**Hand-over after today's visit**

The customer supplies handling units to machine builders, who bolt them into their own pick-and-place stations. It wants a two-axis Cartesian robot, one horizontal axis carrying one vertical axis, delivered tested. It will take 600 a year.

What it must do:
- Travel 500 mm across and 250 mm down, at 1,000 and 500 mm/s, accelerating at 5 m/s².
- Carry 10 kg, gripper included, with its centre up to 100 mm in front of the tool face. Allow 150 N downward there.
- Return to a taught point within 0.02 mm.
- Hold the load when power fails. After a runaway at full speed it must stop without metal striking metal.
- Work two shifts in dry plastic and cardboard dust, at 5 to 40 °C. Greasing must not mean taking covers off.

What it must fit:
- At most 1,150 mm long, 800 mm high, 210 mm from beam to tool face, and 30 kg.
- The vertical face of a beam, 140 mm high, which the builder drills to our drawing. The space above the beam is free. Bolting down must not mean opening the unit.
- Gripper plates with four M6 holes, 76 mm apart across and 88 mm upright, and two 5 mm dowels 76 mm apart.
- Cabinets with two 220 V drives for 400 W servo motors: 60 mm flange, 1.27 N m at 3,000 rpm, 800 W together.
- Plugs that can't be swapped between circuits, and earthing to IEC 60204-1.
- The vertical axis must come off for repair and go back without its switches being reset.

Money: they'll pay about €2,900, so our works cost has to stay near €1,900. We are a machining and assembly shop. Tooling for the whole product is capped at €40,000, and our fitters have hand tools but no alignment fixtures.

The designer's answer:

## What hangs off the beam

1. **Loads.** The tool load is 10 kg × (9.81 + 5) ≈ 150 N, up to 100 mm in front of the tool face. I estimate 13 kg for everything that X moves, without payload, and 1.3 kg of that for Z's own carriage. X therefore accelerates 23 kg, which takes 115 N. Z lifts 150 N plus about 20 N.

## Two strokes inside 1,150 by 800 mm

2. **Z's body is fixed to X's carriage, and only its carriage travels.** The alternative is to fix Z's carriage and let its body rise and fall, which clears the work better. But the vertical module is 710 mm long with its motor. With 250 mm of travel it would sweep 960 mm, and it would lift its own motor each time.

3. **Both motors stand in line with their screws.** Folding a motor back beside the body saves length, at the cost of a belt and two pulleys. In line, X is 981 mm long and Z 710 mm, so the saving isn't needed.

4. **X lies with its back on the beam.** Its pads stand 83 mm out, the adapter adds 20 mm and Z another 83 mm: 186 mm to the tool face.

## One metre a second from a 3,000 rpm motor

5. **Ball screws.** At 3,000 rpm, 1,000 mm/s means 20 mm per turn. A belt pulley for that would be 20/π = 6.4 mm in diameter, so a belt needs a reducer, with its cost and backlash. Rolled C7 screws of 16 mm are enough if their nuts are preloaded, which the parts list doesn't ask for yet: taught points need repeatability, which axial play would spoil, not lead accuracy. Ground screws would spend the cost target on the wrong thing.

6. **Lead 20 on X, 10 on Z.** Thrust is 2π × 1.27 N m × 0.87 / lead: 347 N on X against 115 N plus friction and spin-up, and 694 N on Z against 170 N. A 20 mm lead on Z would also lift the load, but it would double the torque with which the load back-drives the screw.

7. **Screw ends.** A matched pair of 7001 bearings takes thrust at the motor end, and a 6000 bearing floats at the other. X's screw is free over 751 mm between its bearings and 13.2 mm thick at its root, so it may turn at up to 15.1 × 13.2 / 751² × 10⁷ ≈ 3,530 rpm, which is 80% of its whipping speed. At the motor's 3.8 N m peak, Z's thrust is 2,080 N, or 520 N on each of the retainer's four M4 screws. The coupling is rated at 7.4 N m.

8. **Guides.** X has two 15 mm rails 70 mm apart. The overhang gives 150 N × 268 mm + 128 N × 120 mm = 56 N m, or 400 N a block; accelerating adds about 100 N. Z has two 12 mm rails with blocks 54 mm apart: the screw carries the weight, so the lever starts at its axis, and 150 N × 143 mm / 54 mm / 2 = 199 N a block, with about 120 N more when X accelerates. Ball blocks of these sizes are rated in kilonewtons.

## Dust, and a slot that has to stay open

9. **A steel strip over the slot.** Rigid covers with side slots are cheaper, but with X on its side one slot would face up and collect dust. A 0.1 mm strip lies on the body's lips, held by magnets. Four acetal rollers in each carriage lift it over the table and press it down again.

10. **Stepped bodies.** The mounting holes lie in shoulders outside the strip. Fourteen M5 screws hold X from the front with nothing opened.

11. **Grease from outside.** Two nipples on the side of each table show through a notch in its cover. One feeds the nut; the other feeds four guide blocks through grooves in the saddle.

## Straight running without alignment fixtures

12. **The pieces locate each other.** The datum rail bears on a milled shoulder. The second rail stands 0.5 mm clear of its own and takes its place from the carriage. The guide blocks are pushed against the saddle's keel, and the nut sits in a close bore.

13. **End blocks follow the screw.** Each has one dowel, in a slot that points at the screw, and 0.25 mm of play round its bolts. It is tightened with the carriage at that end.

## Power lost, control lost

14. **A 1.3 N m spring brake on Z.** The hanging 11.3 kg back-drives with 11.3 × 9.81 × 0.010 / 2π = 0.18 N m. X doesn't need a brake.

15. **Urethane buffers round the screws.** Limit switches trip 2 mm past the stroke, and buffers meet the carriage at 6 mm. A loaded runaway carries an estimated 15 J on X and 4.5 J on Z, spinning parts included. The switches may fail to cut the drive, so it counts as still pushing at peak torque: 1,040 N on X, and 2,190 N on Z with the load's weight. The buffers stand 14 mm proud and give 1 mm for 620 N. X stops in 8.8 mm, where 9.8 mm is free: ½ × 620 × 8.8² N mm = 24 J = 15 J + 1,040 N × 8.8 mm. Z needs 8.7 of 10 mm. Free travel for a cut drive alone, 7 mm on X and 3.8 mm on Z, would be about 2 and 5 mm short. Three things make the room. The strip clamps are 6 mm wide, because X's pressing roller would meet 9 mm ones after 8.5 mm. The nut's screws have button heads, because socket heads would meet the idle block after 9 mm. Notches let each carriage cap pass over the strip clamp's screws, which Z's would otherwise meet after 6 mm.

## Joining the axes and feeding the second one

16. **A cross-shaped adapter, 20 mm thick.** Six M8 screws hold Z from behind, and four M6 in the ears hold the adapter to X. Two pockets 14 mm deep save about 0.5 kg. Dowels restore Z's position, and its switches stay on its own body. Z's flag is offset so that the upper switch rail clears the M6 heads.

17. **A cable chain in a tray above X.** Its 53 mm radius is 6.6 times the thickest cable, 8 mm. Z's circuits end in M17, M12 and M8 sockets; power, encoder and switch leads have different pole patterns. Z's plugs and their cable sockets have the round key in another tower than X's, because equal ones would let the two axes be swapped. Anodised joints conduct badly, so each base has its own earth screw on a masked seat.

## Making 600 a year

- Bases, saddles, tables and coupling housings: extruded 6063, then milled where they locate something. Eight dies fit the tooling money better than die-casting tools for a 795 mm body.
- Bearing blocks, idle blocks, adapter, housing lid, cable clamps: milled 6061.
- Carriage caps and end caps: moulded ABS, with draft; four small moulds.
- Tray, chain bracket, connector plate, cable stay: laser-cut 5052, bent except for the stay.
- Strips: 301 spring steel. Strip clamps and flags: laser-cut 304. Roller pins: ground 304 rod. Window in X's coupling housing: laser-cut acrylic.
- Retainers, locknuts, spacers: turned C45, the same on both axes. Spacers are hardened and ground because seals run on them.
- Rollers and buffers: sawn from acetal and urethane tube. Switch rails: stock angle.
- Bought: motors, screws, guides, bearings, seals, couplings, switches, chain, connectors.

## Order of assembly and service

1. Screw down the datum rail and glue in the magnets.
2. Join blocks, saddle, nut and screw; add the bearing block with its housing.
3. Run the carriage on to the datum rail, then push the second rail through its blocks.
4. Bolt each end block with the carriage at its end.
5. Fit coupling and motor, and tighten the hubs through the housing opening; X's screw hub is reached through a plugged key hole.
6. Fit table, rollers, strip, covers and switches. Test each module alone.
7. Add X's tray and connector plate, bolt on Z with its adapter, and lay the chain and cables. Test the whole robot before delivery.

To remove Z, unplug and unclip its cables, unscrew its earth wire, free the chain end and undo four M6 screws.

## Check against the brief

- Travel 500 and 250 mm; 1,000 and 500 mm/s: met. X runs 15% below the speed that whipping allows, so a longer stroke would need a slower screw.
- 5 m/s², 10 kg, 150 N: met by calculation.
- 0.02 mm: missed from a cold start; once warm, to be tested with preloaded nuts. At full travel X's nut stands 0.7 m from the thrust bearings, and that much screw grows about 0.008 mm per degree, so it can hold only once warm: 0.02 / 0.008 = 2.5 °C of warming after teaching uses it all up. Question to the buyer, to be answered before release: may the 0.02 mm count from the end of a warm-up run, or are linear scales on both axes, which the drives must be able to read besides the motors' encoders, worth their price? If they are, their place under the strips, their reading heads and their cables have still to be worked out.
- Load held without power: met, seven times over.
- Runaway: met by calculation at the buffers' nominal stiffness, even with the drive still pushing at peak torque; 1 mm is then spare on X and 1.3 mm on Z. To be tested. Not shown for soft buffers: about 530 N per mm, 15% less, uses up the room on both axes, and urethane softens with heat. The softest batch allowed must be measured at 40 °C before release; if it gives less, a harder grade is needed.
- Dust, two shifts, 5 to 40 °C: to be tested. The life of screws, guides and strips has still to be worked out, from the buyer's working cycle. The strip keeps out dry dust, not jets.
- Greasing with covers on: met. X's nipples lie 14 mm behind the adapter, so they need a slim nozzle.
- Length about 1,020 mm, with the chain's loop standing out past the idle end at full travel; height 710 mm, beam to tool face 186 mm: met.
- 30 kg: estimated at 23 to 26 kg; to be weighed.
- Beam: the 130 mm body fits its 140 mm, with a condition. The tray reaches 34 mm back over it, so the beam's top must not stand above the body's. Set flush, the upper screws lie 6 mm below its edge, where a hollow beam has its corner or top wall. The buyer must therefore tell us the beam's section; for a hollow one the tray has to be raised by 5 mm, so that the body can sit in the middle, with both rows of screws 11 mm from an edge. Whether that clears the walls depends on the section.
- Bolting down unopened, gripper pattern, 60 mm motors on 220 V and 800 W: met.
- Plugs: met, between power, encoder and switches by their pole patterns, and between the axes by the place of the key. Labels wouldn't stop a swap. Earthing: provided; continuity to be tested.
- Z refitted without resetting switches: met.
- €1,900 and the €40,000 cap: not costed; prices for bought pieces, dies and moulds, and our own hours, have to be added up before release. Shared turned parts, rolled screws and extrusions serve them.
- No alignment fixtures: met.

The model has no linear scales.

design.py (build123d, millimetres) builds the pieces and their assembly, and ends with product, the parts list, where each made piece names the folder of its shop programs. Part 1 of 3:

FILE: design.py
"""Two-axis ball-screw Cartesian robot, cross type: a strip-sealed X module carries a strip-sealed Z module."""
import math
from collections import defaultdict
from dataclasses import dataclass
from functools import cache
from typing import NamedTuple

from build123d import *


# The pieces of a module are drawn in its own frame: x = w across, y = h above the mounting face,
# z = u along it, from the motor end toward the idle end.
W, H, U = Vector(1, 0, 0), Vector(0, 1, 0), Vector(0, 0, 1)
SIDES = (-1, 1)

# ---------------------------------------------------------------- sizes that both modules share
DEPTH = 65                      # mounting face to the lips that the strip lies on
AXIS_H = 40                     # screw and motor axis
LIP_T = 5
MAGNET_W, MAGNET_T, MAGNET_PLAY, MAGNET_SUNK = 3, 1.5, 0.1, 0.3
RAIL_SHOULDER = 1.5             # the datum rail, on the +w side, bears against it
RAIL_FLOAT = 0.5                # the second rail stands clear of its shoulder, and takes its place from the carriage
MOUNT_PITCH = 116
RELIEF = 0.5                    # the end pieces stand back from the mounting face, so that only the base bears
OVERTRAVEL = 6                  # from the end of the stroke to the buffer
EDGE, LEAD_IN = 0.8, 0.5        # chamfers on outside edges, and on bores and spigots
MILL_R = 3.5                    # inside corners that a 6.35 cutter leaves
DOWEL_D, DOWEL_L, DOWEL_IN = 4, 12, 6
PAD_DOWEL_D, PAD_DOWEL_L = 5, 16
DOWEL_SLOT = 0.6                # the second hole for a pair of dowels is so much longer than wide

# The drive, measured from the motor's flange face
MOTOR_SQUARE, MOTOR_PILOT, MOTOR_PCD = 60, 50, 70   # standard 60 mm servo flange
MOTOR_FLANGE_T, MOTOR_BODY_L, MOTOR_BRAKE_L, MOTOR_CAP_L = 9, 82, 45, 30
MOTOR_SHAFT_D, MOTOR_SHAFT_L = 14, 30
COUPLING_AT, COUPLING_D, COUPLING_L, HUB_L, HUB_SCREW_R = 19, 30, 35, 11, 10.5
STUB_AT, STUB_D, THREAD_AT, JOURNAL_D = 43, 10, 55, 12
LOCKNUT_AT, LOCKNUT_L, LOCKNUT_AF, LOCKNUT_PITCH, SET_SCREW_AT = 56, 16, 22.225, 1, 9
SPACER_L, SPACER_D, SPACER_EDGE = 6, 16, 0.3
BEARING_D, BEARING_W = 28, 8                     # 7001
FLOAT_BORE, FLOAT_D = 10, 26                     # 6000
SEAL_D, SEAL_W, WEB_D = 24, 4, 22
RETAINER_D, RETAINER_L, RETAINER_NOSE = 46, 10, 2.5
RETAINER_GAP = 0.4              # under its flange, so that its nose bears on the outer rings
# A buffer of 92 Shore A gives 1 mm for 620 N. From full speed, loaded and with the drive still pushing at peak torque,
# it stops X (15 J and 1040 N) in 8.8 of 9.8 free mm, and Z (4.5 J and 2190 N) in 8.7 of 10.
BUFFER_D, BUFFER_BORE, BUFFER_L, BUFFER_SEAT, BUFFER_TIGHT = 26, 18, 18, 4, 1
BUFFER_GROOVE_D, BUFFER_GROOVE_W = 27.4, 2       # the buffer swells into it, and stays
HOUSING_BORE, SPIGOT_L, NUT_ROOM_D = 38, 2, 33
SPIGOT_D = HOUSING_BORE - 0.04
BOSS_W, IDLE_BOSS_D = 46, 36
SCREW_D = 16
NUT_D, NUT_FLANGE_D, NUT_FLATS, NUT_FLANGE_T, NUT_PCD = 28, 48, 40, 10, 38   # DIN 69051 form B
NUT_PLAY = 0.02                 # its ground body is its pilot, in an H7 bore; the two end blocks follow the screw's axis
BEARINGS_AT = LOCKNUT_AT + LOCKNUT_L + SPACER_L
RETAINER_AT = BEARINGS_AT + 2 * BEARING_W
BUFFER_AT = RETAINER_AT + RETAINER_L - BUFFER_SEAT
FLOAT_AT, FLOAT_SEAT_END = -7, -9                # the floating bearing and the floor of its seat, from the idle end of the base
KEY_HOLE_D = 4                  # in X's bearing block, for the key that tightens the screw's hub

# The carriage and its sealing strip
SADDLE_TOP, SADDLE_BORE = 64, 19
TABLE_UNDER, TABLE_FLOOR, HORN_TOP, BAR_TOP, PAD_TOP = 66, 72, 71, 78.5, 83
CAP_RIM, CAP_TOP, CAP_WALL, CAP_DRAFT, CAP_ROUND, CAP_EDGE = 66.5, 82, 2, 2, 6, 1.6
CAP_NOTCH_L, CAP_NOTCH_TOP, PAD_PLAY = 36, 77, 0.3
CAP_PASS_W, CAP_PASS_TOP = 8, 68.5               # two notches in the motor end of each cap pass over the strip clamp's screws
INSIDE_R = 0.6                  # inside the mouldings
STRIP_T = 0.1                   # hard-rolled foil: Z's rollers bend it to R46, which is 210 MPa of the 350 that it endures
STRIP_LIFT, STRIP_PLAY = 7.4, 0.2                # over the lifting and under the pressing rollers
STRIP_SLOT = 2                  # at the idle end, to set its slack
ROLLER_D, ROLLER_BORE, PIN_D = 6, 3.4, 3
ROLLER_END_PLAY = 1             # between the table's bars, whose round corners take some of it from the lifting rollers
CLAMP_SEAT, CLAMP_W, CLAMP_T = 9, 6, 0.91        # the clamp is narrower than its seat, to leave X's pressing roller room when a buffer gives
FLAG_SCREW_H, FLAG_SCREW_PITCH = 72, 10
END_CAP_L, END_CAP_FLOOR, END_CAP_DRAFT = 15, 3, 1
IDLE_T = END_CAP_L - END_CAP_FLOOR
IDLE_EAR_T, IDLE_SCREW_H, IDLE_DOWEL_H = 7, (17, 27), 8
BLOCK_SCREW_H, BLOCK_DOWEL_H = (8, 33), 20.5

# Grease: two nipples on the side of each table feed the ball nut and the four guide blocks, through grooves in the top of the saddle
NIPPLE_H, NIPPLE_U, NIPPLE_THREAD = 69, 13, 4
INLET_D, DUCT_W, DUCT_DEPTH, DROP_D = 3, 3.2, 2, 4
JET_D, JET_L = 1.5, 4           # at the foot of each drop, so that the blocks get equal shares
NUT_PORT = 10                   # the nut's oil hole, from the end of its body
ORING_BORE, ORING_CORD, ORING_SEAT = 2.5, 1, 0.8     # in the port on top of each block

# Coupling housings
Z_FLANGE_T, Z_FOOT_T, Z_WAIST_H, LID_SEAT, LID_T, LID_SCREW_W = 17, 11, 23, 58, 14, 29
Z_RIDGE_W, Z_RIDGE_H = 26, 18   # keeps the bore shut behind the waist
LID_WALL, LID_SINK = 4, 8
OPENING_W, OPENING_FLOOR = 35, 46
WINDOW_W, WINDOW_L, WINDOW_T, WINDOW_R, WINDOW_LEDGE, WINDOW_SCREW_W, WINDOW_PLAY = 54, 35, 3, 6, 4, 22, 0.3

# Switches and their flags
SENSOR_RAIL_L, SENSOR_LEG, SENSOR_WALL = 70, 19.05, 3.175
SENSOR_OUT, SENSOR_FIRST, SENSOR_STEP, SENSOR_HOLES = 12, 16, 28.5, 19
SENSOR_SLOTS, SENSOR_SLOT_DROP, SENSOR_SLOT_TRAVEL = (30, 60), 11, 8
TRIP = 2                        # a limit switch trips so far beyond the stroke
FLAG_T, FLAG_TAB, FLAG_TOP, FLAG_JOG, FLAG_BLADE, FLAG_NECK, FLAG_OVER = 1.21, 17, 75.5, 62, 56, 49, 15
CLIP_H, LEAD_H, LEAD_D = 14, 4.5, 3
HOLDER_T, HOLDER_L, HOLDER_DOWN = 2.5, 10, 8     # the clip that holds the switches' plug, so far down its body
EARTH_H, EARTH_U = 32, 40       # the earth screw in the side of each base


class Guide(NamedTuple):
    """A profile rail and its block, to catalogue sizes."""
    rail_w: float
    rail_h: float
    pitch: float
    screw: int
    sink: float
    block_w: float
    block_l: float
    height: float
    gap: float
    holes: float
    thread: float
    port: float                 # for grease, on top of one end cap, from the block's middle


@dataclass(frozen=True)
class Module:
    name: str
    length: float               # of the base
    width: float
    upper: float                # width above the shoulders
    shoulder: float
    mount_w: float              # the line of the mounting holes in each shoulder
    hole_w: float               # and of the holes in its ends
    first_hole: float
    strip: float
    clamp_w: float              # the screws of the strip clamps
    stroke: float
    home: float                 # middle of the carriage at the motor end of its stroke
    pose: float
    block_t: float
    block_top: float
    housing: tuple              # width, top, length
    brake: bool
    pads: tuple                 # w of their holes, pitch, length, inner and outer w
    cap: tuple                  # half length, its flat part, half width and height at the ends
    cap_screws: tuple           # of the end cap
    flag: tuple                 # u of the ends of its blade; Z's is short and offset, so that its switches stand clear of the adapter's bolts
    sensor_h: float             # the face that the switches stand on
    # all that follows lies inside, but for the clips and the plug
    lead: float
    nut_l: float
    guide: Guide
    rail_w: float
    rail_seat: float
    rail_span: tuple
    cavity: tuple               # half widths below, above and between the lips; h of the knee
    magnet_w: float
    end_wall: float             # of the end cap
    saddle: tuple               # toward the motor, toward the idle end, half width, underside
    block_pitch: float
    table_screws: tuple         # w and u of each pair
    table_dowels: tuple
    guide_feed: tuple           # w and u of the grease's way from its inlet to the groove across the saddle
    nut_feed: tuple             # and from the other inlet to the middle line
    rollers: tuple              # u of the lifting and of the pressing roller, outer w of the horns
    housing_screws: tuple
    clips: tuple
    plug_u: float               # where the leads of the switches enter their plug

    @property
    def flange(self):
        """u of the motor's flange face."""
        return -self.block_t - self.housing[2]

    @property
    def boss_l(self):
        return self.flange + RETAINER_AT + RETAINER_NOSE - RETAINER_GAP

    @property
    def idle_boss_l(self):
        """It brings the idle-end buffer to where the nut's flange meets it."""
        return self.length - BUFFER_L + BUFFER_SEAT - (self.home + self.stroke + OVERTRAVEL + self.saddle[1] + NUT_FLANGE_T)

    @property
    def saddle_seat(self):
        return self.rail_seat + self.guide.height

    @property
    def blocks(self):
        middle = (self.saddle[1] - self.saddle[0]) / 2
        return [(s * self.rail_w, middle + k * self.block_pitch / 2) for s in SIDES for k in SIDES]

    @property
    def ports(self):
        """The blocks' grease ports face each other."""
        return [(w, u - math.copysign(self.guide.port, u)) for w, u in self.blocks]

    @property
    def nut_port(self):
        return self.saddle[1] + NUT_FLANGE_T - self.nut_l + NUT_PORT

    @property
    def mounts(self):
        return list(range(self.first_hole, self.length, MOUNT_PITCH))

    @property
    def clamps(self):
        """u of the two strip clamps: on the bearing block's boss where the block stands proud, else on its plate."""
        return (CLAMP_SEAT / 2 + 0.5 if self.block_top > DEPTH else CLAMP_SEAT / 2 + 0.5 - self.block_t, self.length + IDLE_T / 2)

    @property
    def sensor_rails(self):
        return (self.home - TRIP + self.flag[0] - SENSOR_FIRST, self.home + self.stroke + TRIP + self.flag[1] - SENSOR_FIRST)

    @property
    def sensors(self):
        """u of the motor-end limit, the home switch and the idle-end limit."""
        near, far = (u + SENSOR_FIRST for u in self.sensor_rails)
        return (near, near + SENSOR_STEP, far)


X = Module("X", length=795, width=130, upper=108, shoulder=45, mount_w=59, hole_w=58.5, first_hole=58, strip=101, clamp_w=36,
           stroke=500, home=134, pose=134, block_t=12, block_top=DEPTH, housing=(70, 74, 45), brake=False,
           pads=(60, 67, 22, 52, 68), cap=(129, 81, 61, 76), cap_screws=((58.5, 36), (50, 9)), flag=(-41, 41), sensor_h=31,
           lead=20, nut_l=57, guide=Guide(15, 12.5, 60, 4, 5.3, 34, 57, 24, 4.5, 26, 6, 24), rail_w=35, rail_seat=8,
           rail_span=(25, 785), cavity=(53, 49, 44, 41), magnet_w=47.5, end_wall=2.4, saddle=(67, 100, 40, 21), block_pitch=100,
           table_screws=((33, -58), (26, 0), (33, 58)), table_dowels=((-28, -29), (28, 29)),
           guide_feed=((-29.5, -NIPPLE_U), (0, -NIPPLE_U), (0, 6.5)), nut_feed=((-29.5, NIPPLE_U), (0, 42.5)),
           rollers=(74, 120, 57), housing_screws=((28.5, 20), (28.5, 57)), clips=(232, 420, 608), plug_u=35)
Z = Module("Z", length=452, width=108, upper=74, shoulder=40, mount_w=46, hole_w=46, first_hole=24, strip=62, clamp_w=18,
           stroke=250, home=101, pose=114, block_t=15, block_top=77, housing=(66, 75, 69), brake=True,
           pads=(38, 44, 19, 31.5, 45), cap=(81, 56, 42, 74.5), cap_screws=((27, 54), (37, 9)), flag=(5, 18), sensor_h=26,
           lead=10, nut_l=47, guide=Guide(12, 8, 25, 3, 4.5, 27, 45.4, 13, 3, 20, 3.5, 19), rail_w=18, rail_seat=7,
           rail_span=(20, 420), cavity=(36, 33, 25, 33), magnet_w=28.5, end_wall=3, saddle=(61, 54, 23.5, 17), block_pitch=54,
           table_screws=((17.5, -22), (17.5, 22)), table_dowels=((0, -27), (17.5, 13)),
           guide_feed=((-12, -NIPPLE_U), (0, -NIPPLE_U), (0, -3.5)), nut_feed=((-18, NIPPLE_U), (-4, 27)),
           rollers=(38, 74, 37.5), housing_screws=((26, 10), (26, 68)), clips=(215, 310), plug_u=48)
Z_GROOVE_H, Z_GROOVE_W, Z_GROOVE_D = 10, 2, 1    # the datum groove along both sides of Z

# ---------------------------------------------------------------- the robot as a whole
ADAPTER_T, ADAPTER_SPINE, ADAPTER_EARS, ADAPTER_CORNER, ADAPTER_R = 20, (112, 264), (168, 152), 6, 7
ADAPTER_POCKET, ADAPTER_RIB, ADAPTER_FLOOR = (72, 101), 12, 6    # lighten it under Z's base
X_LEVEL = Z.length + END_CAP_L - Z.first_hole - MOUNT_PITCH    # Z's end cap just reaches z = 0
X_END = X.length + END_CAP_L                     # X's end cap is at y = 0
Z_LINE = X_END - X.pose
Z_TOP = X_LEVEL + Z.first_hole + MOUNT_PITCH
Z_BACK = -PAD_TOP - ADAPTER_T
FRAME = {X: Location(Plane((0, X_END, X_LEVEL), x_dir=(0, 0, 1), z_dir=(0, -1, 0))),
         Z: Location(Plane((Z_BACK, Z_LINE, Z_TOP), x_dir=(0, -1, 0), z_dir=(0, 0, -1)))}

TRAY_T = PLATE_T = 2.66
TRAY_FRONT, TRAY_BACK, TRAY_H, TRAY_R = 55, 34, 45, 6
TRAY_SCREWS = [(h, u) for h in (10, 34) for u in range(110, X.length, 220)]
LINK_PITCH, LINK_H, LINK_W, LINK_WALL, LINK_BAR, LINK_PLAY = 38, 29, 54, 6.8, 3, 0.4
CHAIN_R, CHAIN_LINKS, CHAIN_H = 53, 26, 14       # CHAIN_H: its middle, in front of X's mounting face
CHAIN_FIXED, CHAIN_MOVING = 75, 26               # end pivots: u on X, and beyond the middle of the carriage
CHAIN_END_L, CHAIN_END_HOLE, CHAIN_END_PITCH = 38, 29, 17.2
GRIP_W, GRIP_H, GRIP_L, GRIP_FOOT, GRIP_SQUEEZE = 39.6, 10, 12, 7, 0.9       # the cable clamps
MOTOR_LEAD_D, SIGNAL_D = 6.5, 5
CABLE_D = {"power": 8, "switches": SIGNAL_D, "encoder": SIGNAL_D, "earth": 7}     # in the chain
LANES = {"power": -16.1, "switches": -2.55, "encoder": 2.55, "earth": 16.1}       # from the chain's middle
LINK_TURN = 2 * math.degrees(math.asin(LINK_PITCH / 2 / CHAIN_R))
CHAIN_LOW = X.width / 2 + TRAY_T + LINK_H / 2
BRACKET_W, BRACKET_FOOT, BRACKET_R, BRACKET_T, BRACKET_BEND = 96, 104, 4, 3.42, 4.5
BRACKET_TOP = CHAIN_LOW + 2 * CHAIN_R - LINK_H / 2
BRACKET_REACH = PAD_TOP - CHAIN_H + LINK_W / 2 + 2
BRACKET_SCREWS = [(s * 22, 120) for s in SIDES]
PLATE_W, PLATE_H, PLATE_WALL, PLATE_FOOT, PLATE_R = 60, 38, -15, 32, 3           # connector plate
PLATE_SCREWS, SOCKET_H = ((6, 22), (20, 8)), 22
SLEEVE_U, SLEEVE_D, SLEEVE_L = 22, 8, 6.35       # carries Z's earth lug, and stands on X's base through plate and tray
STAY_W, STAY_TOP, STAY_SCREW_W = (-22, 14), -130, 8      # the stay behind Z's motor, from its flange face
CLIP_T, CLIP_L, CLIP_TAB = 1.2, 8, 8             # P-clips; CLIP_TAB: from the cable's side to the screw


class Socket(NamedTuple):
    """A socket of the connector plate. No two have the same shell, so that no cable fits the wrong one."""
    h: float
    thread: float
    flat: float                 # from its axis: keeps it from turning
    nut: float
    poles: int
    kind: str


SOCKETS = {"power": Socket(-3, 17, 7.8, 20, 6, "M17 motor socket, 3 + PE + 2 poles, 630 V 14 A"),
           "switches": Socket(17, 8, 3.5, 10, 5, "M8 socket, B-coded, 5 poles, 30 V 3 A"),
           "encoder": Socket(33, 12, 5.3, 14, 8, "M12 socket, A-coded, 8 poles, 30 V 2 A")}


class Plug(NamedTuple):
    """A latching plug on a lead. Each circuit has its own pattern and pitch of poles, and each axis its own place for the key, so that none fits another's socket."""
    name: str
    body: tuple
    nose_l: float
    poles: tuple
    pitch: float
    rating: str


PLUGS = {"power": Plug("Power", (17, 13, 18), 13, (3, 2), 5, "600 V 9 A"),
         "encoder": Plug("Encoder", (19, 16, 18), 13, (3, 3), 4.2, "30 V 2 A"),
         "switches": Plug("Switch", (20, 9, 16), 10, (5, 1), 3, "30 V 2 A")}


class Clip(NamedTuple):
    """A P-clip: the point of its seat under the cable, the seat's normal, the cable's way, and the way to its screw."""
    piece: str
    d: float
    at: Vector
    up: Vector
    way: Vector
    tab: Vector

    @property
    def screw(self):
        return self.at + self.tab * (self.d / 2 + CLIP_TAB)


STAY_BACK = RELIEF - PLATE_T
STAY_CLIPS = {"encoder": [Clip("Encoder clip", SIGNAL_D, Vector(8, STAY_BACK, -112), -H, -W, -U),
                          Clip("Encoder clip", SIGNAL_D, Vector(-16, STAY_BACK, -64), -H, U, W)],
              "power": [Clip("Power clip", CABLE_D["power"], Vector(8, STAY_BACK, -34), -H, -W, -U)]}
BUNDLE_CLIP = Clip("Bundle clip", 16, Vector(BRACKET_TOP, 62, -41), W, -H, U)    # on the chain bracket, in X's frame from the carriage's middle

# ---------------------------------------------------------------- holes
TAP_DRILL = {3: 2.5, 4: 3.3, 5: 4.2, 6: 5, 8: 6.8}
PITCH = {3: 0.5, 4: 0.7, 5: 0.8, 6: 1, 8: 1.25}
CLEARANCE = {3: 3.4, 4: 4.5, 5: 5.5, 6: 6.6, 8: 9}
HEAD_ROOM = {3: 6.2, 4: 7.5, 5: 9.5, 6: 11, 8: 14}
CONE = {3: 6.8, 4: 9.1}         # countersinks for ISO 10642
TIGHT, SLIP = -0.02, 0.02       # reamed holes for pins
POINT = 118


class Bore(NamedTuple):
    """One drilled hole, with what is done to it afterwards."""
    at: Vector
    along: Vector
    drill: float
    depth: float                # at full diameter
    through: bool = False
    tap: int = 0
    ream: float = 0
    finished: float = 0         # depth of the thread, or of the reamed part
    sink: float = 0
    sink_depth: float = 0
    cone: float = 0
    slot: Vector = None         # it is milled to a short slot that way, in place of reaming


def tapped(points, along, size, depth, through=False):
    deep = depth if through else depth + 3 * PITCH[size]
    return [Bore(Vector(p), along, TAP_DRILL[size], deep, through, tap=size, finished=depth) for p in points]


def reamed(points, along, d, depth, through=False):
    return [Bore(Vector(p), along, round(d) - 0.2, depth if through else depth + 0.5, through, ream=d, finished=depth) for p in points]


def doweled(points, along, d, depth, through=False):
    """Slip fits for two dowels: a hole, and a slot toward it that takes up the tolerance of their distance."""
    hole, other = reamed(points, along, d + SLIP, depth, through)
    return [hole, other._replace(slot=(other.at - hole.at).normalized())]


def drilled(points, along, d, depth, through=True):
    return [Bore(Vector(p), along, d, depth, through) for p in points]


def counterbored(points, along, size, depth, sink_depth):
    return [Bore(Vector(p), along, CLEARANCE[size], depth, True, sink=HEAD_ROOM[size], sink_depth=sink_depth) for p in points]


def countersunk(points, along, size, depth):
    return [Bore(Vector(p), along, CLEARANCE[size], depth, True, cone=CONE[size]) for p in points]


def turned(profile):
    """The solid that a profile of (radius, z) makes about Z."""
    with BuildPart() as body:
        with BuildSketch(Plane.XZ):
            with BuildLine():
                Polyline(*profile, close=True)
            make_face()
        revolve(axis=Axis.Z)
    return body.part


@cache
def hole_shape(drill, depth, through, tap, ream, finished, sink, sink_depth, cone):
    r, wide = drill / 2, (tap or ream or drill) / 2
    if sink:
        wall = [(sink / 2, 0), (sink / 2, sink_depth), (wide, sink_depth)]
    elif cone:
        wall = [(cone / 2, 0), (wide, cone / 2 - wide)]
    else:
        wall = [(wide + 0.3, 0), (wide, 0.3)] if ream else [(wide, 0)]
    wall += [(wide, finished), (r, finished), (r, depth)] if 0 < finished < depth else [(wide, depth)]
    return turned([(0, 0), *wall, (0, depth if through else depth + r / math.tan(math.radians(POINT / 2)))])


def hole_room(b):
    if b.slot is None:
        return Plane(b.at, z_dir=b.along).location * hole_shape(*b[2:-1])
    with BuildPart() as room:
        with BuildSketch():
            SlotCenterToCenter(DOWEL_SLOT, b.ream)
        extrude(amount=b.finished)
        add(hole_shape(*b._replace(ream=0, finished=0, cone=b.ream + 0.6)[2:-1]))
    return Plane(b.at, x_dir=b.slot, z_dir=b.along).location * room.part


def holes(*groups):
    """Cuts lists of Bore into the part that is being built."""
    add([hole_room(b) for group in groups for b in group], mode=Mode.SUBTRACT)


def outline(corners):
    """A face from its corners, (x, y) or (x, y, radius)."""
    with BuildSketch() as sketch:
        with BuildLine():
            Polyline(*[c[:2] for c in corners], close=True)
        make_face()
        for c in corners:
            if len(c) > 2:
                fillet(sketch.vertices().sort_by_distance((*c[:2], 0))[0], c[2])
    return sketch.sketch


def prism(corners, plane, amount, mode=Mode.ADD, taper=0):
    """Extrudes an outline from a plane, in the part that is being built."""
    extrude(plane * outline(corners), amount, dir=plane.z_dir, taper=taper, mode=mode)


def mirrored(half, other=None):
    return [*half, *[(-c[0], *c[1:]) for c in reversed(other or half)]]


def oblong(x0, x1, y0, y1, r=0):
    return [(x, y, r) if r else (x, y) for x, y in ((x0, y0), (x1, y0), (x1, y1), (x0, y1))]


def across(u):
    """The plane of sections, (w, h)."""
    return Plane.XY.offset(u)


def plan(h):
    """The plane of plan views, (u, w)."""
    return Plane.ZX.offset(h)


def on_circle(pcd, angles, u):
    return [(pcd / 2 * math.cos(math.radians(a)), AXIS_H + pcd / 2 * math.sin(math.radians(a)), u) for a in angles]


def on_axis(profile):
    """Cuts a turned room on the screw's axis."""
    add(Pos(0, AXIS_H, 0) * turned(profile), mode=Mode.SUBTRACT)


def rim(part, axis, at):
    """The outer edges of the flat faces at that place."""
    return [e for f in part.faces().filter_by(axis).filter_by_position(axis, at - 0.01, at + 0.01) for e in f.outer_wire().edges()]


DIAGONALS = (45, 135, 225, 315)
NUT_ANGLES = (0, 45, 135, 180, 225, 315)


# ---------------------------------------------------------------- base
def base_section(m, stock=0):
    """The extrusion; stock is what the mill takes off the mounting face, the rail seats, their shoulders and the lips."""
    side, upper, (low, high, slot, knee) = m.width / 2, m.upper / 2, m.cavity
    inner, outer, seat = m.rail_w - m.guide.rail_w / 2, m.rail_w + m.guide.rail_w / 2, m.rail_seat
    bed, floor, top = MAGNET_W / 2 + MAGNET_PLAY, DEPTH - MAGNET_T - MAGNET_SUNK, DEPTH + stock
    groove = oblong(side - Z_GROOVE_D, side, Z_GROOVE_H - Z_GROOVE_W / 2, Z_GROOVE_H + Z_GROOVE_W / 2)

    def half(shoulder):
        return [(side - EDGE - stock, -stock), (side, EDGE), *([groove[k] for k in (1, 0, 3, 2)] if m is Z else []),
                (side, m.shoulder, 1), (upper, m.shoulder), (upper, DEPTH - 1.5), (upper - 1.5 - stock, top),
                (m.magnet_w + bed, top), (m.magnet_w + bed, floor), (m.magnet_w - bed, floor), (m.magnet_w - bed, top),
                (slot + LEAD_IN + stock, top), (slot, DEPTH - LEAD_IN), (slot, DEPTH - LIP_T, 1), (high, DEPTH - LIP_T, 2), (high, knee + low - high, 2), (low, knee, 1),
                (low, seat - 1, 3), (outer + 1, seat - 1), (outer - stock, seat + stock), (shoulder + stock, seat + stock),
                (shoulder + stock, seat + RAIL_SHOULDER), (inner - 4, seat + RAIL_SHOULDER, 1), (inner - 7, seat - 2, 1)]

    return mirrored(half(inner), half(inner - RAIL_FLOAT))


def rail_holes(m):
    start, end = m.rail_span
    count = math.ceil((end - start) / m.guide.pitch)
    return [(start + end) / 2 + (k - (count - 1) / 2) * m.guide.pitch for k in range(count)]


def shoulder_points(m, heights, u):
    return [(s * m.hole_w, h, u) for s in SIDES for h in heights]


def end_dowel(m, h, u):
    return [(-m.hole_w, h, u)]


def clocking_slot(m, h, along):
    """For the dowel of an end block. It points at the screw: the block can't turn, but is free to find the screw's axis."""
    hole = reamed(end_dowel(m, h, 0), along, DOWEL_D + SLIP, DOWEL_IN + 0.5)[0]
    return [hole._replace(slot=Vector(m.hole_w, AXIS_H - h, 0).normalized())]


def base_dowels(m):
    """Two dowel holes in the mounting face, halfway between mounting holes."""
    first, last = m.mounts[0], m.mounts[-1] if m is X else m.mounts[2]
    return [(m.mount_w, 0, first + MOUNT_PITCH / 2), (-m.mount_w, 0, last - MOUNT_PITCH / 2)]


def tray_points(w):
    """The screws through the tray's floor: its own, the chain's fixed end, the connector plate, the earth wire from Z."""
    return {"tray": [(w, h, u) for h, u in TRAY_SCREWS],
            "chain": [(w, CHAIN_H + s * CHAIN_END_PITCH / 2, CHAIN_FIXED - CHAIN_END_HOLE) for s in SIDES],
            "plate": [(w, h, u) for h, u in PLATE_SCREWS], "earth": [(w, CHAIN_H + LANES["earth"], SLEEVE_U)]}


def base_holes(m):
    side, wall = m.width / 2, m.width / 2 - m.cavity[0]
    mounts = [(s * m.mount_w, m.shoulder if m is X else 0, u) for s in SIDES for u in m.mounts]

    def in_side(points, along, size):
        """Through a thin wall; blind in a thick one, and in the floor."""
        return [tapped([p], along, size, *((wall, True) if wall < 14 and p[1] > m.rail_seat else (10.5,)))[0] for p in points]

    return {"rails": tapped([(s * m.rail_w, 0, u) for s in SIDES for u in rail_holes(m)], H, m.guide.screw, m.rail_seat, True),
            "mounts": counterbored(mounts, -H, 5, m.shoulder, 5.2) if m is X else
            [Bore(Vector(p), H, TAP_DRILL[8], m.shoulder, True, tap=8, finished=18) for p in mounts],
            "dowels": doweled(base_dowels(m), H, PAD_DOWEL_D, 9),
            "motor end": tapped(shoulder_points(m, BLOCK_SCREW_H, 0), U, 5, 12) + reamed(end_dowel(m, BLOCK_DOWEL_H, 0), U, DOWEL_D + TIGHT, DOWEL_IN + 0.5),
            "idle end": tapped(shoulder_points(m, IDLE_SCREW_H, m.length), -U, 4, 11) + reamed(end_dowel(m, IDLE_DOWEL_H, m.length), -U, DOWEL_D + TIGHT, DOWEL_IN + 0.5),
            "sensor rails": in_side([(-side, m.sensor_h - SENSOR_SLOT_DROP, u + s) for u in m.sensor_rails for s in SENSOR_SLOTS], W, 4),
            "clips": in_side([(-side, CLIP_H, u) for u in m.clips], W, 3), "holder": in_side([(-side, CLIP_H, m.plug_u - HOLDER_DOWN)], W, 3),
            "earth": in_side([(-side, EARTH_H, EARTH_U)], W, 4),
            "tray": [b for name, points in tray_points(side).items() for b in in_side(points, -W, 3 if name == "tray" else 4)] if m is X else []}


def base(m):
    with BuildPart() as part:
        prism(base_section(m), across(0), m.length)
        holes(*base_holes(m).values())
    return part.part


# ---------------------------------------------------------------- saddle: joins the guide blocks and the ball nut
def saddle_foot(m):
    """Thickness under the heads of the block screws."""
    return 4.5 if m is X else 3


def saddle_section(m, stock=0):
    """The blocks are pushed against the two flanks of its keel, which are milled together with their seats."""
    half, under, seat, g = m.saddle[2], m.saddle[3], m.saddle_seat, m.guide
    keel, toe, foot = m.rail_w - g.block_w / 2, m.rail_w + g.block_w / 2, seat + saddle_foot(m)
    return mirrored([(keel - EDGE, under), (keel + stock, under + EDGE + stock), (keel + stock, seat - stock), (toe, seat - stock),
                     (toe, foot), (half, foot, 1), (half, SADDLE_TOP + stock)])


def table_points(m, h):
    return [(s * w, h, u) for s in SIDES for w, u in m.table_screws], [(w, h, u) for w, u in m.table_dowels]


def ducts(m):
    """Middle lines (w, u) of the grease grooves. The table closes them, on a bead of anaerobic flange sealant."""
    cross, ports = m.guide_feed[-1][1], m.ports
    return [[(0, m.nut_port), *reversed(m.nut_feed)], ports[:2], ports[2:], [(s * m.rail_w, cross) for s in SIDES], m.guide_feed[::-1]]


def saddle_holes(m):
    g, foot = m.guide, m.saddle_seat + saddle_foot(m)
    points = [(w + a * g.holes / 2, u + b * g.holes / 2) for w, u in m.blocks for a in SIDES for b in SIDES]
    screws, dowels = table_points(m, SADDLE_TOP)
    return {"inner": counterbored([(w, SADDLE_TOP, u) for w, u in points if abs(w) < m.rail_w], -H, g.screw, SADDLE_TOP - m.saddle_seat, SADDLE_TOP - foot),
            "outer": drilled([(w, foot, u) for w, u in points if abs(w) > m.rail_w], -H, CLEARANCE[g.screw], saddle_foot(m)),
            "table": tapped(screws, -H, 5, 11) + reamed(dowels, -H, DOWEL_D + TIGHT, DOWEL_IN + 0.5),
            "nut": tapped(on_circle(NUT_PCD, NUT_ANGLES, m.saddle[1]), -U, 5, 11),
            "drops": drilled([(w, SADDLE_TOP, u) for w, u in m.ports], -H, DROP_D, SADDLE_TOP - m.saddle_seat - JET_L, False) +
                     drilled([(0, SADDLE_TOP, m.nut_port)], -H, DROP_D, SADDLE_TOP - AXIS_H - NUT_D / 2 + 0.5, False),
            "jets": drilled([(w, m.saddle_seat, u) for w, u in m.ports], H, JET_D, JET_L, False)}


def nut_seat(m):
    """Diameter and depth of the bore for the ball nut."""
    return NUT_D + NUT_PLAY, m.nut_l - NUT_FLANGE_T + 1


def saddle(m):
    (back, front), (d, depth) = m.saddle[:2], nut_seat(m)
    with BuildPart() as part:
        prism(saddle_section(m), across(-back), back + front)
        on_axis([(0, -back), (SADDLE_BORE / 2, -back), (SADDLE_BORE / 2, front - depth), (d / 2, front - depth),
                 (d / 2, front - LEAD_IN), (d / 2 + LEAD_IN, front), (0, front)])
        holes(*saddle_holes(m).values())
        with BuildSketch(plan(SADDLE_TOP)):
            for line in ducts(m):
                for (w0, u0), (w1, u1) in zip(line, line[1:]):
                    SlotCenterPoint(((u0 + u1) / 2, (w0 + w1) / 2), (u1, w1), DUCT_W)
        extrude(amount=-DUCT_DEPTH, mode=Mode.SUBTRACT)
    return part.part


# ---------------------------------------------------------------- table: the pads, the channel for the strip, the horns for the rollers
LIFT_H = DEPTH + STRIP_LIFT - ROLLER_D / 2
PRESS_H = DEPTH + STRIP_T + STRIP_PLAY + ROLLER_D / 2


def table_section(m, stock=0):
    (inner, outer), keel = m.pads[3:], m.saddle[2]
    return mirrored([(keel, SADDLE_TOP - stock), (keel, TABLE_UNDER), (outer, TABLE_UNDER), (outer, PAD_TOP + stock),
                     (inner, PAD_TOP + stock), (inner, TABLE_FLOOR, 0.4)])


def table_ends(m):
    """u at which the floor, the bars and the horns end."""
    return m.rollers[0] - ROLLER_D / 2 - 2.5, m.pads[1] + m.pads[2] / 2, m.rollers[1] + 3


def table_plan(m):
    (floor, bar, horn), (inner, outer), horn_w = table_ends(m), m.pads[3:], m.rollers[2]
    quarter = [(bar, -outer), (bar, -horn_w, MILL_R), (horn, -horn_w), (horn, -inner), (floor, -inner, MILL_R)]
    return mirrored([*quarter, *[(c[0], -c[1], *c[2:]) for c in reversed(quarter)]])


def pad_points(m, h, steps=(-1, 0, 1)):
    return [(s * m.pads[0], h, k * m.pads[1]) for s in SIDES for k in steps]


def table_holes(m):
    (inner, outer), horn_w = m.pads[3:], m.rollers[2]
    screws, dowels = table_points(m, TABLE_FLOOR)[0], table_points(m, SADDLE_TOP)[1]
    thick, pins, flags = TABLE_FLOOR - SADDLE_TOP, [], []
    for w, h, u in ((outer, LIFT_H, m.rollers[0]), (horn_w, PRESS_H, m.rollers[1])):    # a roller's pin passes one side, and is pressed into the other
        pins += drilled([(w, h, k * u) for k in SIDES], -W, PIN_D + 0.1, w - inner)
        pins += reamed([(-w, h, k * u) for k in SIDES], W, PIN_D + TIGHT, w - inner, True)
    for s in SIDES:
        flags += tapped([(s * outer, FLAG_SCREW_H, k * FLAG_SCREW_PITCH / 2) for k in SIDES], W * -s, 3, 6)
    inlets = (m.guide_feed[0], m.nut_feed[0])
    return {"nipples": [Bore(Vector(-outer, NIPPLE_H, u), W, TAP_DRILL[NIPPLE_THREAD], outer + w + INLET_D, tap=NIPPLE_THREAD, finished=7) for w, u in inlets],
            "inlets": drilled([(w, SADDLE_TOP, u) for w, u in inlets], H, INLET_D, NIPPLE_H - SADDLE_TOP, False),
            "pads": tapped(pad_points(m, PAD_TOP, SIDES), -H, 6, 11) + doweled(pad_points(m, PAD_TOP, [0]), -H, PAD_DOWEL_D, 8),
            "cap": tapped(pad_points(m, BAR_TOP, (-0.5, 0.5)), -H, 3, 7.5),
            "saddle": counterbored(screws, -H, 5, thick, 5.1), "dowels": doweled(dowels, H, DOWEL_D, thick, True),
            "pins": pins, "flag": flags}


def table(m):
    (floor, bar, horn), (_, pitch, pad_l, inner, outer) = table_ends(m), m.pads
    with BuildPart() as part:
        prism(table_section(m), across(-horn), 2 * horn)
        prism(table_plan(m), plan(SADDLE_TOP - 1), PAD_TOP, Mode.INTERSECT)
        for s in SIDES:
            prism(oblong(s * bar, s * horn, -outer, outer), plan(HORN_TOP), PAD_TOP - HORN_TOP, Mode.SUBTRACT)
            prism(oblong(s * pad_l / 2, s * (pitch - pad_l / 2), -outer, outer), plan(BAR_TOP), PAD_TOP - BAR_TOP, Mode.SUBTRACT)
        holes(*table_holes(m).values())
    return part.part


def roller_length(m):
    return 2 * m.pads[3] - ROLLER_END_PLAY


def roller(m):
    """A length of acetal tube."""
    with BuildPart() as part:
        with BuildSketch():
            Circle(ROLLER_D / 2)
            Circle(ROLLER_BORE / 2, mode=Mode.SUBTRACT)
        extrude(amount=roller_length(m) / 2, both=True)
    return part.part


def roller_pin(m):
    """Ground from rod."""
    return pin(PIN_D, 2 * m.rollers[2])


def strip_ramp(m):
    """Radius and angle of the two arcs by which the strip climbs from a pressing to a lifting roller, and the flat between them."""
    run, flat = m.rollers[1] - m.rollers[0], 1
    low, high = 0, math.pi / 2
    for _ in range(50):
        a = (low + high) / 2
        r = (run - flat * math.cos(a)) / 2 / math.sin(a)
        low, high = (a, high) if 2 * r * (1 - math.cos(a)) + flat * math.sin(a) < STRIP_LIFT else (low, a)
    return r, a, flat


def strip(m):
    """The sealing strip as it lies: flat on the magnets, and sprung over the table where the carriage stands."""
    (r, a, _), (start, end), (lift, press, _) = strip_ramp(m), m.clamps, m.rollers
    low, high = DEPTH + STRIP_T / 2, DEPTH + STRIP_LIFT + STRIP_T / 2
    dh, du = r * (1 - math.cos(a)), r * math.sin(a)
    with BuildPart() as part:
        with BuildSketch(Plane.YZ):
            with BuildLine() as path:
                Line((high, m.pose - lift), (high, m.pose + lift))
                for s, tip in ((-1, start - CLAMP_SEAT / 2), (1, end + CLAMP_SEAT / 2)):
                    upper = TangentArc((high, m.pose + s * lift), (high - dh, m.pose + s * (lift + du)), tangent=(0, s))
                    lower = TangentArc((low, m.pose + s * press), (low + dh, m.pose + s * (press - du)), tangent=(0, -s))
                    Line(upper @ 1, lower @ 1)
                    Line(lower @ 0, (low, tip))
            trace(path.wire(), line_width=STRIP_T)
        extrude(amount=m.strip / 2, both=True)
        holes(drilled(clamp_points(m, DEPTH + STRIP_T, [0]), -H, CLEARANCE[3], STRIP_T))
        with BuildSketch(plan(DEPTH)):
            with Locations([(u, w) for w, _, u in clamp_points(m, DEPTH, [1])]):
                SlotCenterToCenter(STRIP_SLOT, CLEARANCE[3])
        extrude(amount=STRIP_T, mode=Mode.SUBTRACT)
    return part.part


def clamp_points(m, h, ends=(0, 1)):
    return [(s * m.clamp_w, h, m.clamps[k]) for k in ends for s in SIDES]


def clamp_outline(m):
    return oblong(-m.strip / 2, m.strip / 2, -CLAMP_W / 2, CLAMP_W / 2, 1)


def clamp(m):
    with BuildPart() as part:
        prism(clamp_outline(m), Plane.XY, CLAMP_T)
        with GridLocations(2 * m.clamp_w, 0, 2, 1):
            Hole(CLEARANCE[3] / 2)
    return part.part


# ---------------------------------------------------------------- moulded caps
@cache
def cap_body(m, wall=0):
    """The carriage cap's outside; with wall, the room in it."""
    half, flat, end_w, end_h = m.cap
    side, lean = m.pads[4] + PAD_PLAY + CAP_WALL + 0.5, math.atan2(CAP_TOP - end_h, half - flat)
    quarter = [(flat + 2, wall - side), (half - wall, wall - end_w, CAP_ROUND - wall)]
    with BuildPart() as part:
        prism(mirrored([*quarter, *[(c[0], -c[1], *c[2:]) for c in reversed(quarter)]]), plan(CAP_RIM), CAP_TOP - CAP_RIM - wall, taper=CAP_DRAFT)
        for s in SIDES:
            slope = Plane((0, CAP_TOP, s * flat), z_dir=(0, math.cos(lean), s * math.sin(lean)))
            split(bisect_by=slope.offset(-wall), keep=Keep.BOTTOM)
        crown = part.faces().filter_by(lambda f: f.normal_at().Y > 0.5).edges()
        crown = crown.filter_by(lambda e: abs(e.center().X) > 10 or abs(e.center().Z) > half - 5)
        if wall:
            fillet(crown, INSIDE_R)
        else:
            chamfer(crown, CAP_EDGE)
    return part.part


def cap_holes(m):
    return countersunk(pad_points(m, CAP_TOP, (-0.5, 0.5)), -H, 3, CAP_TOP - BAR_TOP)


def carriage_cap(m):
    _, pitch, pad_l, inner, outer = m.pads
    with BuildPart() as part:
        add(cap_body(m))
        add(cap_body(m, CAP_WALL), mode=Mode.SUBTRACT)
        with BuildSketch(plan(BAR_TOP)):
            with Locations([(u, w) for w, _, u in pad_points(m, 0, (-0.5, 0.5))]):
                Circle(4)
        extrude(amount=CAP_TOP - BAR_TOP - 1, taper=-CAP_DRAFT)
        fillet(part.edges(Select.LAST).filter_by(lambda e: e.is_closed and abs(e.center().Y - CAP_TOP + CAP_WALL) < 0.01), INSIDE_R)
        grow = PAD_PLAY + 0.1
        for w, _, u in pad_points(m, 0):
            window = oblong(u - pad_l / 2 - grow, u + pad_l / 2 + grow, math.copysign(inner - grow, w), math.copysign(outer + grow, w), 0.5)
            prism(window, plan(CAP_TOP - CAP_WALL - 1), CAP_WALL + 2, Mode.SUBTRACT, taper=1)
        lean = (CAP_NOTCH_TOP - CAP_RIM) * math.tan(math.radians(3))
        notch = [(CAP_RIM - 1, -CAP_NOTCH_L / 2 - lean), (CAP_NOTCH_TOP, -CAP_NOTCH_L / 2, 2), (CAP_NOTCH_TOP, CAP_NOTCH_L / 2, 2), (CAP_RIM - 1, CAP_NOTCH_L / 2 + lean)]
        prism(notch, Plane.YZ.offset(-outer - 5), 2 * outer + 10, Mode.SUBTRACT)
        for s in SIDES:
            near, far = s * m.clamp_w - CAP_PASS_W / 2, s * m.clamp_w + CAP_PASS_W / 2
            notch = [(near - lean, CAP_RIM - 1), (near, CAP_PASS_TOP, 1), (far, CAP_PASS_TOP, 1), (far + lean, CAP_RIM - 1)]
            prism(notch, across(-m.cap[0] - 1), CAP_WALL + 2, Mode.SUBTRACT)
        holes(cap_holes(m))
    return part.part


def end_outline(m, inset=0, top=DEPTH, inside=1.0):
    """Half of the stepped outline that the end pieces share with the base."""
    side, upper, round_ = m.width / 2 - inset, m.upper / 2 - inset, max(3 - inset, 1.5)
    return [(side, RELIEF + inset, round_), (side, m.shoulder - inset, round_), (upper, m.shoulder - inset, inside + inset), (upper, top - inset, round_)]


def tongue_w(m):
    """Half width of the idle block's tongue, which carries the strip's end."""
    return m.clamp_w + 7


def end_cap_holes(m):
    return countersunk([(s * w, h, END_CAP_L) for w, h in m.cap_screws for s in SIDES], -U, 4, END_CAP_FLOOR)


def end_cap_body(m):
    with BuildPart() as part:
        prism(mirrored(end_outline(m)), across(0), END_CAP_L, taper=END_CAP_DRAFT)
        chamfer(rim(part, Axis.Z, END_CAP_L), 0.6)
    return part.part


def end_cap_room(m):
    with BuildPart() as part:
        prism(mirrored(end_outline(m, m.end_wall)), across(0), IDLE_T, taper=END_CAP_DRAFT)
        fillet(rim(part, Axis.Z, IDLE_T), INSIDE_R)
    return part.part


def end_cap(m):
    half, lean = tongue_w(m) + PAD_PLAY, IDLE_T * math.tan(math.radians(3))
    with BuildPart() as part:
        add(end_cap_body(m))
        add(end_cap_room(m), mode=Mode.SUBTRACT)
        prism([(0, -half - lean), (IDLE_T, -half), (IDLE_T, half), (0, half + lean)], plan(DEPTH - 2 * m.end_wall), 3 * m.end_wall, Mode.SUBTRACT)
        holes(end_cap_holes(m))
    return part.part


# ---------------------------------------------------------------- idle block: carries the floating bearing
def idle_outline(m):
    inset = m.end_wall + 0.4
    *lower, (upper, top, r) = end_outline(m, inset)
    return mirrored([*lower, (upper, top - 2.6, r), (tongue_w(m), top - 2.6, MILL_R), (tongue_w(m), DEPTH)])


def idle_ear(m, s):
    """The recess in which the heads of the block's screws lie under the cap."""
    (low, high), inner, outer = (IDLE_SCREW_H[0] - 4.5, IDLE_SCREW_H[1] + 4.5), s * (m.hole_w - 4.5), s * m.width / 2
    return [(outer, low), (inner, low, MILL_R), (inner, high, MILL_R), (outer, high)]


def idle_holes(m):
    return {"screws": drilled(shoulder_points(m, IDLE_SCREW_H, IDLE_EAR_T), -U, CLEARANCE[4], IDLE_EAR_T),
            "dowels": clocking_slot(m, IDLE_DOWEL_H, U),
            "cap": tapped([(s * w, h, IDLE_T) for w, h in m.cap_screws for s in SIDES], -U, 4, IDLE_T, True),
            "clamp": tapped([(w, h, u - m.length) for w, h, u in clamp_points(m, DEPTH, [1])], -H, 3, 6)}


FLOAT_SEAT_D = FLOAT_D + 0.02


def buffer_groove(start):
    return oblong(0, BUFFER_GROOVE_D / 2, start, start + BUFFER_GROOVE_W)


def idle_block(m):
    boss, web = -m.idle_boss_l, BUFFER_SEAT - m.idle_boss_l
    with BuildPart() as part:
        prism(idle_outline(m), across(0), IDLE_T)
        chamfer(rim(part, Axis.Z, IDLE_T), LEAD_IN)
        with BuildSketch(across(boss)):
            with Locations((0, AXIS_H)):
                Circle(IDLE_BOSS_D / 2)
        extrude(amount=m.idle_boss_l)
        for s in SIDES:
            prism(idle_ear(m, s), across(IDLE_EAR_T), IDLE_T, Mode.SUBTRACT)
        on_axis([(0, boss), (BUFFER_D / 2 + LEAD_IN, boss), (BUFFER_D / 2, boss + LEAD_IN), (BUFFER_D / 2, web), (BUFFER_BORE / 2, web),
                 (BUFFER_BORE / 2, FLOAT_SEAT_END), (FLOAT_SEAT_D / 2, FLOAT_SEAT_END), (FLOAT_SEAT_D / 2, IDLE_T - LEAD_IN),
                 (FLOAT_SEAT_D / 2 + LEAD_IN, IDLE_T), (0, IDLE_T)])
        on_axis(buffer_groove(web - BUFFER_GROOVE_W))
        holes(*idle_holes(m).values())
    return part.part


# ---------------------------------------------------------------- bearing block: closes the motor end and takes the thrust
SEAL_AT = LOCKNUT_AT + LOCKNUT_L
SEAL_SEAT_L = SEAL_W + 0.5


def block_outline(m):
    return mirrored(end_outline(m, top=m.block_top, inside=MILL_R))


def boss_outline(m):
    """The boss lies inside the base; on Z its top carries the strip's end."""
    return oblong(-BOSS_W / 2, BOSS_W / 2, AXIS_H - BOSS_W / 2, DEPTH if m.block_top > DEPTH else AXIS_H + BOSS_W / 2, 2)


def housing_points(m, u):
    return [(s * w, h, u) for w, h in m.housing_screws for s in SIDES]


def block_holes(m):
    face, reach = -m.block_t, AXIS_H + NUT_ROOM_D / 2 - 5
    keys = (drilled([(0, AXIS_H + BOSS_W / 2, m.flange + LOCKNUT_AT + SET_SCREW_AT)], -H, 5, AXIS_H + BOSS_W / 2 - reach) +
            drilled([(m.upper / 2, AXIS_H + HUB_SCREW_R, m.flange + COUPLING_AT + COUPLING_L - HUB_L / 2)], -W, KEY_HOLE_D, m.upper / 2 - HUB_SCREW_R)) if m is X else []
    return {"base": counterbored(shoulder_points(m, BLOCK_SCREW_H, face), U, 5, m.block_t, m.block_t - 6),
            "dowels": clocking_slot(m, BLOCK_DOWEL_H, -U),
            "housing": counterbored(housing_points(m, 0), -U, 5, m.block_t, m.block_t - 6.5),
            "retainer": tapped(on_circle(NUT_PCD, DIAGONALS, m.boss_l), -U, 4, 9),
            "clamp": tapped(clamp_points(m, DEPTH, [0]), -H, 3, 6), "keys": keys}


def bearing_block(m):
    face, seal, seat = -m.block_t, m.flange + SEAL_AT, m.flange + BEARINGS_AT
    with BuildPart() as part:
        prism(block_outline(m), across(face), m.block_t)
        chamfer(rim(part, Axis.Z, face), EDGE)
        prism(boss_outline(m), across(0), m.boss_l)
        with BuildSketch(across(face - SPIGOT_L)):
            with Locations((0, AXIS_H)):
                Circle(SPIGOT_D / 2)
        extrude(amount=SPIGOT_L)
        chamfer(rim(part, Axis.Z, face - SPIGOT_L), LEAD_IN)
        on_axis([(0, face - SPIGOT_L), (NUT_ROOM_D / 2, face - SPIGOT_L), (NUT_ROOM_D / 2, seal), (SEAL_D / 2, seal),
                 (SEAL_D / 2, seal + SEAL_SEAT_L), (WEB_D / 2, seal + SEAL_SEAT_L), (WEB_D / 2, seat), (BEARING_D / 2, seat),
                 (BEARING_D / 2, m.boss_l - LEAD_IN), (BEARING_D / 2 + LEAD_IN, m.boss_l), (0, m.boss_l)])
        holes(*block_holes(m).values())
    return part.part


def retainer_profile():
    """Outside and inside, as (radius, z) from the nose."""
    nose, r, recess = BEARING_D / 2 - 0.03, RETAINER_D / 2, RETAINER_L - BUFFER_SEAT
    return ([(nose - 0.3, 0), (nose, 0.3), (nose, RETAINER_NOSE), (r - LEAD_IN, RETAINER_NOSE), (r, RETAINER_NOSE + LEAD_IN), (r, RETAINER_L - LEAD_IN), (r - LEAD_IN, RETAINER_L)],
            [(SEAL_D / 2 + 0.3, 0), (SEAL_D / 2, 0.3), (SEAL_D / 2, SEAL_SEAT_L), (WEB_D / 2 - 1, SEAL_SEAT_L), (WEB_D / 2 - 1, recess),
             (BUFFER_D / 2, recess), (BUFFER_D / 2, RETAINER_L - LEAD_IN), (BUFFER_D / 2 + LEAD_IN, RETAINER_L)])


RETAINER_HOLES = drilled([(w, h - AXIS_H, u) for w, h, u in on_circle(NUT_PCD, DIAGONALS, RETAINER_L)], -U, CLEARANCE[4], RETAINER_L - RETAINER_NOSE)
SPACER_BORE = JOURNAL_D + 0.03
LOCKNUT_HOLES = tapped([(0, LOCKNUT_AF / 2, SET_SCREW_AT)], -H, 3, LOCKNUT_AF / 2 - JOURNAL_D / 2 + 1, True)


def make_retainer():
    """Clamps the outer rings, and holds a seal and a buffer."""
    outside, inside = retainer_profile()
    with BuildPart() as part:
        add(turned([*outside, *reversed(inside)]))
        add(turned(buffer_groove(RETAINER_L - BUFFER_SEAT)), mode=Mode.SUBTRACT)
        holes(RETAINER_HOLES)
    return part.part


def make_spacer():
    """The seal runs on it."""
    with BuildPart() as part:
        with BuildSketch():
            Circle(SPACER_D / 2)
            Circle(SPACER_BORE / 2, mode=Mode.SUBTRACT)
        extrude(amount=SPACER_L)
        chamfer(part.edges().filter_by(GeomType.CIRCLE), SPACER_EDGE)
    return part.part

def locknut_profile():
    """The cones that break the hexagon's corners, as (radius, z)."""
    r, cone = LOCKNUT_AF / 2 - 0.3, 3
    return [(r, 0), (r + cone, cone / 2), (r + cone, LOCKNUT_L - cone / 2), (r, LOCKNUT_L)]


def make_locknut():
    """M12 x 1, so long that a common socket reaches it over the screw's stub."""
    with BuildPart() as part:
        with BuildSketch():
            RegularPolygon(LOCKNUT_AF / 2, 6, major_radius=False)
        extrude(amount=LOCKNUT_L)
        add(turned([(JOURNAL_D / 2, 0), *locknut_profile(), (JOURNAL_D / 2, LOCKNUT_L)]), mode=Mode.INTERSECT)
        holes(LOCKNUT_HOLES)
    return part.part


def make_buffer():
    """A urethane ring round the screw."""
    with BuildPart() as part:
        with BuildSketch():
            Circle((BUFFER_D + BUFFER_TIGHT) / 2)
            Circle(BUFFER_BORE / 2, mode=Mode.SUBTRACT)
        extrude(amount=BUFFER_L)
    return part.part


# ---------------------------------------------------------------- coupling housings, from the motor's flange face
PILOT_SEAT = (MOTOR_PILOT + 0.02, 4)
Z_WAIST = (Z_FLANGE_T, Z.housing[2] - Z_FOOT_T)
LID_MIDDLE = sum(Z_WAIST) / 2
WINDOW_MIDDLE = X.housing[2] / 2


def housing_section(m):
    half, top, corner = m.housing[0] / 2, m.housing[1], 2.5
    return mirrored([(half - corner, RELIEF), (half, RELIEF + corner), (half, top - corner), (half - corner, top)])


def opening(m):
    """Plan of the opening through which the coupling is clamped."""
    start, end = Z_WAIST if m is Z else (WINDOW_MIDDLE - WINDOW_L / 2 + WINDOW_LEDGE, WINDOW_MIDDLE + WINDOW_L / 2 - WINDOW_LEDGE)
    return oblong(start, end, -OPENING_W / 2, OPENING_W / 2, 5)


def waist_notch(s):
    near, far = Z_WAIST[::s]
    side, ridge = s * (Z.housing[0] / 2 + 1), s * Z_RIDGE_W / 2
    return [(near, side), (near, ridge, 5), (far, ridge, 5), (far, side)]


def window_outline(play=0):
    return oblong(WINDOW_MIDDLE - WINDOW_L / 2 + play, WINDOW_MIDDLE + WINDOW_L / 2 - play, play - WINDOW_W / 2, WINDOW_W / 2 - play, WINDOW_R - play)


def lid_points(m, h):
    return [(s * LID_SCREW_W, h, LID_MIDDLE) if m is Z else (s * WINDOW_SCREW_W, h, WINDOW_MIDDLE) for s in SIDES]


def stay_points(h):
    return [(s * STAY_SCREW_W, h, Z_FLANGE_T / 2) for s in SIDES]


def housing_holes(m):
    length = m.housing[2]
    return {"motor": tapped(on_circle(MOTOR_PCD, DIAGONALS, 0), U, 5, 11),
            "block": tapped(housing_points(m, length), -U, 5, 11, m is Z),
            "lid": tapped(lid_points(m, LID_SEAT if m is Z else m.housing[1] - WINDOW_T), -H, 3, 7),
            "stay": tapped(stay_points(RELIEF), H, 4, 8.5) if m is Z else [],
            "key": drilled([(-m.housing[0] / 2, AXIS_H, LOCKNUT_AT + SET_SCREW_AT)], W, 5, (m.housing[0] - HOUSING_BORE) / 2 + 1) if m is Z else []}


def housing(m):
    (width, top, length), (pilot, pilot_l), bore = m.housing, PILOT_SEAT, HOUSING_BORE / 2
    with BuildPart() as part:
        prism(housing_section(m), across(0), length)
        chamfer(rim(part, Axis.Z, 0) + rim(part, Axis.Z, length), EDGE)
        on_axis([(0, 0), (pilot / 2 + LEAD_IN, 0), (pilot / 2, LEAD_IN), (pilot / 2, pilot_l), (bore, pilot_l),
                 (bore, length - LEAD_IN), (bore + LEAD_IN, length), (0, length)])
        prism(opening(m), plan(OPENING_FLOOR), top, Mode.SUBTRACT)
        if m is Z:
            prism(oblong(*Z_WAIST, -width, width), plan(LID_SEAT), top, Mode.SUBTRACT)
            prism(oblong(*Z_WAIST, -width, width), plan(0), Z_RIDGE_H, Mode.SUBTRACT)
            for s in SIDES:
                prism(waist_notch(s), plan(0), Z_WAIST_H, Mode.SUBTRACT)
        else:
            prism(window_outline(), plan(top - WINDOW_T), WINDOW_T, Mode.SUBTRACT)
        holes(*housing_holes(m).values())
    return part.part


LID_OUTLINE = oblong(Z_WAIST[0] + 0.3, Z_WAIST[1] - 0.3, -Z.housing[0] / 2, Z.housing[0] / 2)
LID_POCKET = oblong(Z_WAIST[0] + LID_WALL, Z_WAIST[1] - LID_WALL, -OPENING_W / 2 - 2, OPENING_W / 2 + 2, 5)
LID_SCALLOP = 8.5
LID_HOLES = drilled(lid_points(Z, LID_SEAT + LID_T - LID_SINK), -H, CLEARANCE[3], LID_T - LID_SINK)


def lid_scallop(s):
    near, far, inner, outer = LID_MIDDLE - s * LID_SCALLOP / 2, LID_MIDDLE + s * LID_SCALLOP / 2, s * (LID_SCREW_W - LID_SCALLOP / 2), s * (LID_SCREW_W + 8)
    return [(near, outer), (near, inner, 4), (far, inner, 4), (far, outer)]


def make_housing_lid():
    top = LID_SEAT + LID_T
    with BuildPart() as part:
        prism(LID_OUTLINE, plan(LID_SEAT), LID_T)
        chamfer(rim(part, Axis.Y, top), EDGE)
        prism(LID_POCKET, plan(LID_SEAT), LID_T - LID_WALL, Mode.SUBTRACT)
        for s in SIDES:
            prism(lid_scallop(s), plan(top - LID_SINK), LID_SINK, Mode.SUBTRACT)
        holes(LID_HOLES)
    return part.part


def make_housing_window():
    with BuildPart() as part:
        prism(window_outline(WINDOW_PLAY), plan(X.housing[1] - WINDOW_T), WINDOW_T)
        holes(drilled(lid_points(X, X.housing[1]), -H, CLEARANCE[3], WINDOW_T))
    return part.part


# ---------------------------------------------------------------- adapter: x along X's stroke, y up, z from X's pads toward Z
def adapter_outline():
    (sw, sh), (ew, eh), c = [v / 2 for v in ADAPTER_SPINE], [v / 2 for v in ADAPTER_EARS], ADAPTER_CORNER
    quarter = [(sw - c + 2, -sh), (sw, c - 2 - sh), (sw, -eh, ADAPTER_R), (ew - c, -eh), (ew, c - eh)]
    return mirrored([*quarter, *[(p[0], -p[1], *p[2:]) for p in reversed(quarter)]])


def adapter_pocket(s):
    width, length = ADAPTER_POCKET
    return oblong(-width / 2, width / 2, s * ADAPTER_RIB / 2, s * (ADAPTER_RIB / 2 + length), 10)


def adapter_holes():
    on_z = lambda w, u, z: (w, Z.mounts[1] - u, z)
    return {"Z": counterbored([on_z(s * Z.mount_w, u, 0) for s in SIDES for u in Z.mounts[:3]], U, 8, ADAPTER_T, 9),
            "X": counterbored([(u, w, ADAPTER_T) for w, _, u in pad_points(X, 0, SIDES)], -U, 6, ADAPTER_T, 9),
            "Z dowels": reamed([on_z(w, u, ADAPTER_T) for w, _, u in base_dowels(Z)], -U, PAD_DOWEL_D + TIGHT, 9),
            "X dowels": reamed([(u, w, 0) for w, _, u in pad_points(X, 0, [0])], U, PAD_DOWEL_D + TIGHT, 9),
            "bracket": tapped([(x, y, 0) for x, y in BRACKET_SCREWS], U, 5, 11)}
